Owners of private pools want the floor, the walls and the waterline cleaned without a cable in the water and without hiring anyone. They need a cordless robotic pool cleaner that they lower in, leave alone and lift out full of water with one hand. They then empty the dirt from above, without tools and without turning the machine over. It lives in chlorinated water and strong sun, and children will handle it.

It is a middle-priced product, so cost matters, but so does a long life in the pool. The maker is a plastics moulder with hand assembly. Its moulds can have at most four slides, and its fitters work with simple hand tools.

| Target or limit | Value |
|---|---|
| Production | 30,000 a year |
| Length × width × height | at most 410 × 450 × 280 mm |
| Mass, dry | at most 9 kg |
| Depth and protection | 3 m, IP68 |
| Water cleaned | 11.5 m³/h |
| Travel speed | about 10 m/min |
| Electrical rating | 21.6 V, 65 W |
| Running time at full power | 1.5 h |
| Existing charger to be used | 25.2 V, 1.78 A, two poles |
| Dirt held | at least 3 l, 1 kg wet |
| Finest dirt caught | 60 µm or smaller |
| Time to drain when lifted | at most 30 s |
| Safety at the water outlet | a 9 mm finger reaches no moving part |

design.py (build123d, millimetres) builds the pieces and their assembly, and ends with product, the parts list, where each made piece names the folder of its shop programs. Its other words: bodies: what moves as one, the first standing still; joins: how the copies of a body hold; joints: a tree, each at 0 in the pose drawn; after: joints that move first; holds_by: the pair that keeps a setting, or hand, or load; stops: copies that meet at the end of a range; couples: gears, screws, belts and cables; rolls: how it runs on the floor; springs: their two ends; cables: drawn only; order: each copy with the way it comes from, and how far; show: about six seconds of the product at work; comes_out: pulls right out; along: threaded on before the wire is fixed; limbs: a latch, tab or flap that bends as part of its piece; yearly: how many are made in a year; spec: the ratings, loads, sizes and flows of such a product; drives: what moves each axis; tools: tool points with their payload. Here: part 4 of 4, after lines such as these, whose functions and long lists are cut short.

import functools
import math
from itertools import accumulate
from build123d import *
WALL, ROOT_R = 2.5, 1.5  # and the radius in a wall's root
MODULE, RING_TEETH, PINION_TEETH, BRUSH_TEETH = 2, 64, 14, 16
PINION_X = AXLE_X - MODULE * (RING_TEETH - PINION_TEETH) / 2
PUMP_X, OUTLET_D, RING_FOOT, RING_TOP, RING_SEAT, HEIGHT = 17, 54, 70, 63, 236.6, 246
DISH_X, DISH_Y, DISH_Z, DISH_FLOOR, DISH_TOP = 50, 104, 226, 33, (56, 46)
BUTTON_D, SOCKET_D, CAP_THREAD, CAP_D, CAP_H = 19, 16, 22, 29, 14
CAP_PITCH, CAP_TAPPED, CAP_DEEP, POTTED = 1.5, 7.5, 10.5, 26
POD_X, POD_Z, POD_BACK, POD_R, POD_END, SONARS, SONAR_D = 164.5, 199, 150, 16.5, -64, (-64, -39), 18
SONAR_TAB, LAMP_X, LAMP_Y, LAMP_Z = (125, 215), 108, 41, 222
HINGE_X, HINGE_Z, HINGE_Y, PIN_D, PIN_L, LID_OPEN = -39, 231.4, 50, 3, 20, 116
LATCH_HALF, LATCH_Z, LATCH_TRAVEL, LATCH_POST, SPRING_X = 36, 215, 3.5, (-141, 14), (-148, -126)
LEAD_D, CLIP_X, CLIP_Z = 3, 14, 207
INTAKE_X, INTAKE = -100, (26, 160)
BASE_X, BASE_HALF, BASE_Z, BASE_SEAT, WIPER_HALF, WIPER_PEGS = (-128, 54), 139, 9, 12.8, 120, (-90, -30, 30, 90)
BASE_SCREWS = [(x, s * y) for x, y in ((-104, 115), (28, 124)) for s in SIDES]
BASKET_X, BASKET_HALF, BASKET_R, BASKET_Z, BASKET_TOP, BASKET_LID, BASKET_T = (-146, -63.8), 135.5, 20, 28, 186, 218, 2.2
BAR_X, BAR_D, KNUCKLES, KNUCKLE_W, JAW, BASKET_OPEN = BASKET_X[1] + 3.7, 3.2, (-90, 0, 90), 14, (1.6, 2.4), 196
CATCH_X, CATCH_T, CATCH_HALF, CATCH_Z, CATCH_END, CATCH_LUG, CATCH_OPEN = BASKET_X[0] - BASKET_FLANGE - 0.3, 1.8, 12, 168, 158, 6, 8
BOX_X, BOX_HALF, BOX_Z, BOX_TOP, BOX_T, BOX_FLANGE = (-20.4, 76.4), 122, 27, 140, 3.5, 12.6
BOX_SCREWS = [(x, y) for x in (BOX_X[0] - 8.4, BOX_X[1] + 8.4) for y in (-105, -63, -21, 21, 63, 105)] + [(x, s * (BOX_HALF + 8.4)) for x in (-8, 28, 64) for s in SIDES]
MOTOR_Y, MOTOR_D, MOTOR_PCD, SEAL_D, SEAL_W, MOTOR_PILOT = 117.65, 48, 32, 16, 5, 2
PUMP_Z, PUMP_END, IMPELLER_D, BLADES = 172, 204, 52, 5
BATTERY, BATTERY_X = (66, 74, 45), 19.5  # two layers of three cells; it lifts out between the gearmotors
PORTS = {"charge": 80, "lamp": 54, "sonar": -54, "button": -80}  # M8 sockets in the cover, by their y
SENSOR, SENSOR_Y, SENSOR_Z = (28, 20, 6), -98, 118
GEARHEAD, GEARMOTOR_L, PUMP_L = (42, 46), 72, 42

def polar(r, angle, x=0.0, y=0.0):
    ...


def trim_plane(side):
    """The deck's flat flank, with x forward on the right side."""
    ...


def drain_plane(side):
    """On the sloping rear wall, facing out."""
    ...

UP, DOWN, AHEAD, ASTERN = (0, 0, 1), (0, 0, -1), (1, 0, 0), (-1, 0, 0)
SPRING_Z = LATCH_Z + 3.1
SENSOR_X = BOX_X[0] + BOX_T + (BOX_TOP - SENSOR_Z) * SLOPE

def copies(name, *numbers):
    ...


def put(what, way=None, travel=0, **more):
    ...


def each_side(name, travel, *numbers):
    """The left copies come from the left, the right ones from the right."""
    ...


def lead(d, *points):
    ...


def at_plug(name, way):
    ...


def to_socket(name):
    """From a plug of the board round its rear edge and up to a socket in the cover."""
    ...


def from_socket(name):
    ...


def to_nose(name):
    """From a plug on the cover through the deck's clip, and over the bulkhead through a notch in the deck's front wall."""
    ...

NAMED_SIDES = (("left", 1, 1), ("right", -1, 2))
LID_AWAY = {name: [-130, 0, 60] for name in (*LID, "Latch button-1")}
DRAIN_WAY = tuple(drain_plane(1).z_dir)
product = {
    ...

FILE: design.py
    "limbs": [{"name": "basket catch", "of": "Basket lid-1", "box": [[CATCH_X - 5, -CATCH_HALF - 1, CATCH_END - 1], [CATCH_X + 0.5, CATCH_HALF + 1, BASKET_TOP - 0.5]],
               "at": [CATCH_X - CATCH_T / 2, 0, BASKET_TOP - 0.5], "axis": [0, 1, 0], "range": [0, CATCH_OPEN]}],
    "stops": [{"joint": "lid", "at": LID_OPEN, "between": ["Lid-1", "Shell-1"]}, {"joint": "lid", "at": 0, "between": ["Lid-1", "Shell-1"]},
              *[{"joint": "latch", "at": end, "between": ["Latch button-1", "Lid-1"]} for end in (0, LATCH_TRAVEL)],
              *[{"joint": "basket lid", "at": end, "between": ["Basket lid-1", "Basket-1"]} for end in (0, BASKET_OPEN)]],
    "couples": [couple for side, _, n in NAMED_SIDES for couple in (
        {"follows": f"{side} motor", "drive": f"{side} drive", "ratio": RING_TEETH / PINION_TEETH, "between": [f"Pinion-{n}", f"Drive wheel-{n}"]},
        {"follows": f"{side} brush", "drive": f"{side} drive", "ratio": RING_TEETH / BRUSH_TEETH, "between": [f"Brush gear-{n}", f"Drive wheel-{n}"]},
        {"follows": f"{side} idler", "drive": f"{side} drive", "between": [f"Idler wheel-{n}", f"Drive wheel-{n}"], "belt": f"Track-{n}"})],
    "springs": [{"copy": "Latch spring-1", "from": ["latch", [SPRING_X[0], 0, SPRING_Z]], "to": ["lid", [SPRING_X[1], 0, SPRING_Z]]}],
    # 1.15 N m x 64 / 14 x 0.9 at each front wheel; 21 rpm moves the track at 10 m/min
    "drives": [*[{"joint": f"{side} drive", "by": [f"Gearmotor-{n}", f"Gearmotor shaft-{n}"], "rated": 4.7, "peak": 8, "speed": 126} for side, _, n in NAMED_SIDES],
               {"joint": "pump", "by": ["Pump motor-1", "Pump shaft-1"], "rated": 0.1, "peak": 0.12, "speed": 16800}],
    "tools": [{"on": "Basket-1", "at": [INTAKE_X, 0, BASKET_TOP / 2], "payload_kg": 1}],
    # Rails. VBAT: pack, 18 to 25.2 V, 3 A running, 7.5 A fuse. VM: VBAT behind the main switch transistor, which the power button
    #   turns on and the controller holds; a second press or a jam drops it and cuts all three drives.
    #   +5V: step-down, 1 A, from VM or from the charger, for Hall sensors, sonar, water sensor and indicator. +3V3: linear from +5V, 0.5 A, for controller and inertial sensor.
    # Left and right gearmotor, pump motor: an L6235PD bridge each (2.8 A; chopped at 1.25 A, the pump's at 2.1 A), three phases and three Hall sensors in an eight-core lead.
    #   The bridges are enabled only while the water sensor (supply and signal, three cores) finds the pump's chamber flooded.
    # Charging socket: 25.2 V 1.78 A, two cores. It wakes the controller, which lights the indicator and closes the charge transistor to VBAT only while the pack is at 0 to 45 C.
    # Power button: two cores. Sonar: supply and UART, four cores. Indicator: supply and three colours, four cores. Battery: plus, minus and thermistor, three cores.
    # Inside the box the leads have slack, so that its cover lifts clear with the plugs in. It is shut and leak-tested as a unit; the hood's four leads
    #   are plugged on to its cover through the filter well, and are too short to reach the duct.
    "cables": [
        lead(4, ((47, -15, BOX_Z + BOX_T + BATTERY[2]), UP), ((33, -15, 89), ASTERN), ((18, 0, 91), (0, 1, 0.1)), ((32, 14, 93), AHEAD),
             ((46, 9, 95), (1, -0.6, 0.15)), at_plug("battery", UP)),
        *[lead(4, ((PINION_X - 2, s * (MOTOR_Y - GEARMOTOR_L), 90), (0, -s, 0)), ((25, s * 28, 88), ASTERN), ((1, s * 50, 86), (0, s, -0.2)), ((3, s * 88, 66), (0.1, s, -0.2)), ((10, s * 106, 81), UP),
               ((15, s * 89, 97), (0, -s, 0)), ((14, s * 45, 96), (0, -s, 0)), at_plug(side, UP)) for side, s, _ in NAMED_SIDES],
        lead(4, ((PUMP_X, MOTOR_D / 2, PUMP_Z - PUMP_L + 3), (0, 1, 0)), ((3, 39, 131), (-1, 0, -0.35)), ((-11, 31, 113), (-0.1, -0.7, -1)), ((-3, 11, 97), (0.7, -0.8, 0)), at_plug("pump", UP)),
        lead(2, ((SENSOR_X + SENSOR[2], SENSOR_Y, SENSOR_Z), AHEAD), ((1, -96, 110), (0.6, 0.2, -1)), ((12, -83, 103), (0.6, 1, 0)), at_plug("water", UP)),
        *[lead(LEAD_D, *to_socket(name)) for name in PORTS],
        *[lead(LEAD_D, from_socket(name), ((7, s * 85, 193), (1, s * 0.4, 0)), ((36, s * 99, 185), (1, s * 0.35, 0)), ((DISH_X, s * DISH_Y, DISH_Z - POTTED), UP)) for name, s in (("charge", 1), ("button", -1))],
        lead(LEAD_D, *to_nose("lamp"), ((LAMP_X + 5, 34, 198), (0, -1, 0.45)), ((LAMP_X, 19, LAMP_Z - WALL), UP)),
        lead(LEAD_D, *to_nose("sonar"), ((SONAR_TAB[0] + 6, sum(SONARS) / 2, POD_Z), AHEAD)),
        {"d": 1.5, "finish": "black rubber", "through": [["charging cap", [DISH_X, DISH_Y + 3, DISH_Z + CAP_H + 0.9], [0, 1, 0]], ["frame", [DISH_X, DISH_Y + 18, DISH_Z + CAP_H + 0.7], [0, 1, -0.1]],
                                                         ["frame", [DISH_X, DISH_Y + 25, DISH_Z + 8.7], list(DOWN)]]},
    ],
    "order": [
        {"group": "cover", "steps": [
            put("Box cover-1"), put(["Pump motor-1", "Pump shaft-1"], DOWN, 90), put(copies("Sealing screw", 9, 10, 11, 12), UP, 45), put("Pump seal-1", UP, 40),
            put("Impeller-1", UP, 25), put("Impeller screw-1", UP, 20), put("Duct-1", UP, 45), put(copies("Duct screw", 2), UP, 75),
            put([*copies("Three-pole socket", 2), *copies("Four-pole socket", 2)], DOWN, 30), put(copies("Cover nut", 4), UP, 30), put("Relief valve-1", UP, 30), put("Valve nut-1", DOWN, 30),
            {"group": "board", "steps": [put("Main board-1"), put([*copies("Two-way plug", 2), *copies("Four-way plug", 3), *copies("Motor plug", 3), "Battery plug-1"], DOWN, 15)]},
            put("@board", DOWN, 30), put(copies("Board screw", 4), DOWN, 25)]},
        {"group": "box", "steps": [
            put("Motor box-1"), put("Desiccant-1", UP, 120), put("Water sensor-1", path=[[5, 0, 0], [0, 0, 50]]),
            *[put([f"Gearmotor-{n}", f"Gearmotor shaft-{n}"], path=[[0, -s * 24, 0], [-6, 0, 0], [0, 0, 100]]) for _, s, n in NAMED_SIDES],
            put(copies("Sealing screw", 4), (0, 1, 0), 35), put(copies("Sealing screw", 5, 6, 7, 8), (0, -1, 0), 35), *each_side("Drive seal", 30),
            put("Battery-1", UP, 120), put("Battery pad-1", UP, 80), put("Battery strap-1", UP, 80), put(copies("Strap screw", 2), UP, 90),
            put("Box gasket-1", UP, 15), put("@cover", UP, 45), put(copies("Cover screw", len(BOX_SCREWS)), UP, 90)]},
        *[{"group": f"{side} roller", "steps": [
            put(f"Brush sleeve-{n}"), put(f"Brush drum-{2 * n - 1}", (0, -s, 0), 70), put(f"Brush drum-{2 * n}", (0, s, 0), 70),
            put(f"Brush shaft-{n}", (0, s, 0), 130), put(f"Shaft clip-{n}", path=[[s * 5.8, 0, 0], [0, -s * 25, 0]])]} for side, s, n in NAMED_SIDES],
        {"group": "brush", "steps": [put("Brush support-1"), put("@left roller", (0, 1, 0), 20), put("@right roller", (0, -1, 0), 20)]},
        {"group": "basket", "steps": [put("Basket-1"), put("Intake flap-1", UP, 160),
                                      *[put(name, path=[[*polar(-3, angle), 0], [0, 0, 160]]) for name, angle in (("Long mesh-1", 0), ("Long mesh-2", 180), ("End mesh-1", 90), ("End mesh-2", 270))],
                                      put("Basket lid-1", UP, 20, turn={"at": [BAR_X, 0, BASKET_TOP], "axis": [0, 1, 0], "angle": 90})]},
        {"group": "base", "steps": [put("Base plate-1"), put("Wiper-1", UP, 20)]},
        {"group": "fine filter", "steps": [put("Filter frame-1"), put("Pleated pack-1", ASTERN, 20)]},
        {"group": "lid", "steps": [put("Lid-1"), put("Latch spring-1", DOWN, 30), put("Latch button-1", DOWN, 30), put(copies("Latch washer", 2), DOWN, 25), put(copies("Latch screw", 2), DOWN, 35)]},
        {"group": "cap", "steps": [put("Charging cap-1"), put("Cap seal-1", DOWN, 15)]},
        {"group": "shell", "steps": [
            put("Shell-1"), put("Outlet grille-1", UP, 20), put(copies("Grille screw", 4), DOWN, 170),
            put(["Power button-1", "Charging socket-1"], UP, 50), put(["Button nut-1", "Socket nut-1"], DOWN, 160), put("@cap", UP, 25),
            put("Left trim-1", tuple(trim_plane(1).z_dir), 30), put("Right trim-1", tuple(trim_plane(-1).z_dir), 30)]},
        {"group": "nose", "steps": [
            put("Nose-1"), put("Sonar-1", path=[[0, 0, -0.02], [-20, 0, 0], [0, 0, -50]]), put(copies("Sonar screw", 2), DOWN, 50), put("Sonar pod-1", AHEAD, 25),
            put("Indicator-1", DOWN, 55), put(copies("Indicator screw", 2), DOWN, 55), put("Nose floor-1", DOWN, 30), put(copies("Nose screw", 3), DOWN, 40)]},
        # The lid's button is held in while its hook passes the ledge. The nose's two leads are laid into the notches of the deck's front wall and pressed into its clips
        {"group": "top", "steps": [
            put("@lid"), put("@shell", DOWN, 60, aside={"Latch button-1": [LATCH_TRAVEL, 0, 0]}),
            *[put(f"Hinge pin-{n}", path=[[0, -s * (PIN_L + 1), 0], [-9, 0, 0], [0, 0, -160]]) for _, s, n in NAMED_SIDES],
            put("@nose", UP, 70), put(copies("Hood screw", 2), DOWN, 140)]},
        *[{"group": f"{side} drain", "steps": [put(f"Drain grille-{n}"), put(f"Drain flap-{n}", tuple(-drain_plane(s).z_dir), 15)]} for side, s, n in NAMED_SIDES],
        put("Chassis-1"), put("@left drain", DRAIN_WAY, 30), put("@right drain", DRAIN_WAY, 30), *each_side("Float", 50), *each_side("Neck bush", 50, 1, 3),
        put(copies("Front float", 2), UP, 90), put(copies("Front float", 3, 4), path=[[1, 0, 0], [0, 0, 90]]),
        put("@box", UP, 220), put(copies("Foot screw", 4), DOWN, 30), put("@base", DOWN, 45), put(copies("Base screw", len(BASE_SCREWS)), DOWN, 30),
        put("@brush", DOWN, 110), put(copies("Support screw", 2), DOWN, 25),
        put("@top", UP, 160), put(copies("Bar screw", 2), AHEAD, 40), put(copies("Bung", 2), AHEAD, 30),
        put(copies("Shell screw", 4), UP, 40, aside=LID_AWAY),
        put([*copies("Three-pole plug", 2), *copies("Four-pole plug", 2)], path=[[0, 0, 6], [-70, 0, 0], [0, 0, 110]], aside=LID_AWAY),
        put("@fine filter", UP, 240, aside=LID_AWAY), put("@basket", UP, 230, aside=LID_AWAY),
        *each_side("Pinion", 70), *each_side("Brush gear", 70), *each_side("Gear screw", 70, 1, 3), *each_side("Wheel bush", 40, 1, 3),
        *each_side("Drive wheel", 40), *each_side("Idler wheel", 40), *each_side("Retainer", 20, 1, 3), *each_side("Wheel screw", 30, 1, 3),
        *each_side("Track", 45), *each_side("Side plate", 65), *each_side("Wheel cover", 30, 1, 3),
    ],
    "rolls": {"along": [1, 0, 0], "wheels": [[f"{side} drive", f"Drive wheel-{n}"] for side, _, n in NAMED_SIDES]},
    "show": [
        {"move": {"roll": 340, "pump": 1800}, "seconds": 2, "steady": True}, {"move": {"roll": 170, "pump": 2700}, "seconds": 1, "steady": True},
        {"move": {"latch": LATCH_TRAVEL}, "seconds": 0.3}, {"move": {"lid": LID_OPEN}, "seconds": 0.9},
        {"move": {"basket": 170, "fine filter": 120}, "seconds": 1}, {"move": {"basket": 0, "fine filter": 0}, "seconds": 0.7},
        {"move": {"lid": 0}, "seconds": 0.6}, {"move": {"latch": 0}, "seconds": 0.2},
    ],
    "spec": {"size": [360, 360, 240], "grams": 8000, "volts": 21.6, "watts": 65, "ip": 68, "run_hours": 1.5,
             # 11.5 m3/h lift the flap and pass mesh, pleats and a duct of 54; the bore named is the narrowest gap in the duct's guard
             "flows": [{"of": "water", "bar": 0.05, "in": [INTAKE_X, 0, BASE_Z + 3], "out": [PUMP_X + 21, 8, RING_SEAT + 4], "bore": 8}]},
}
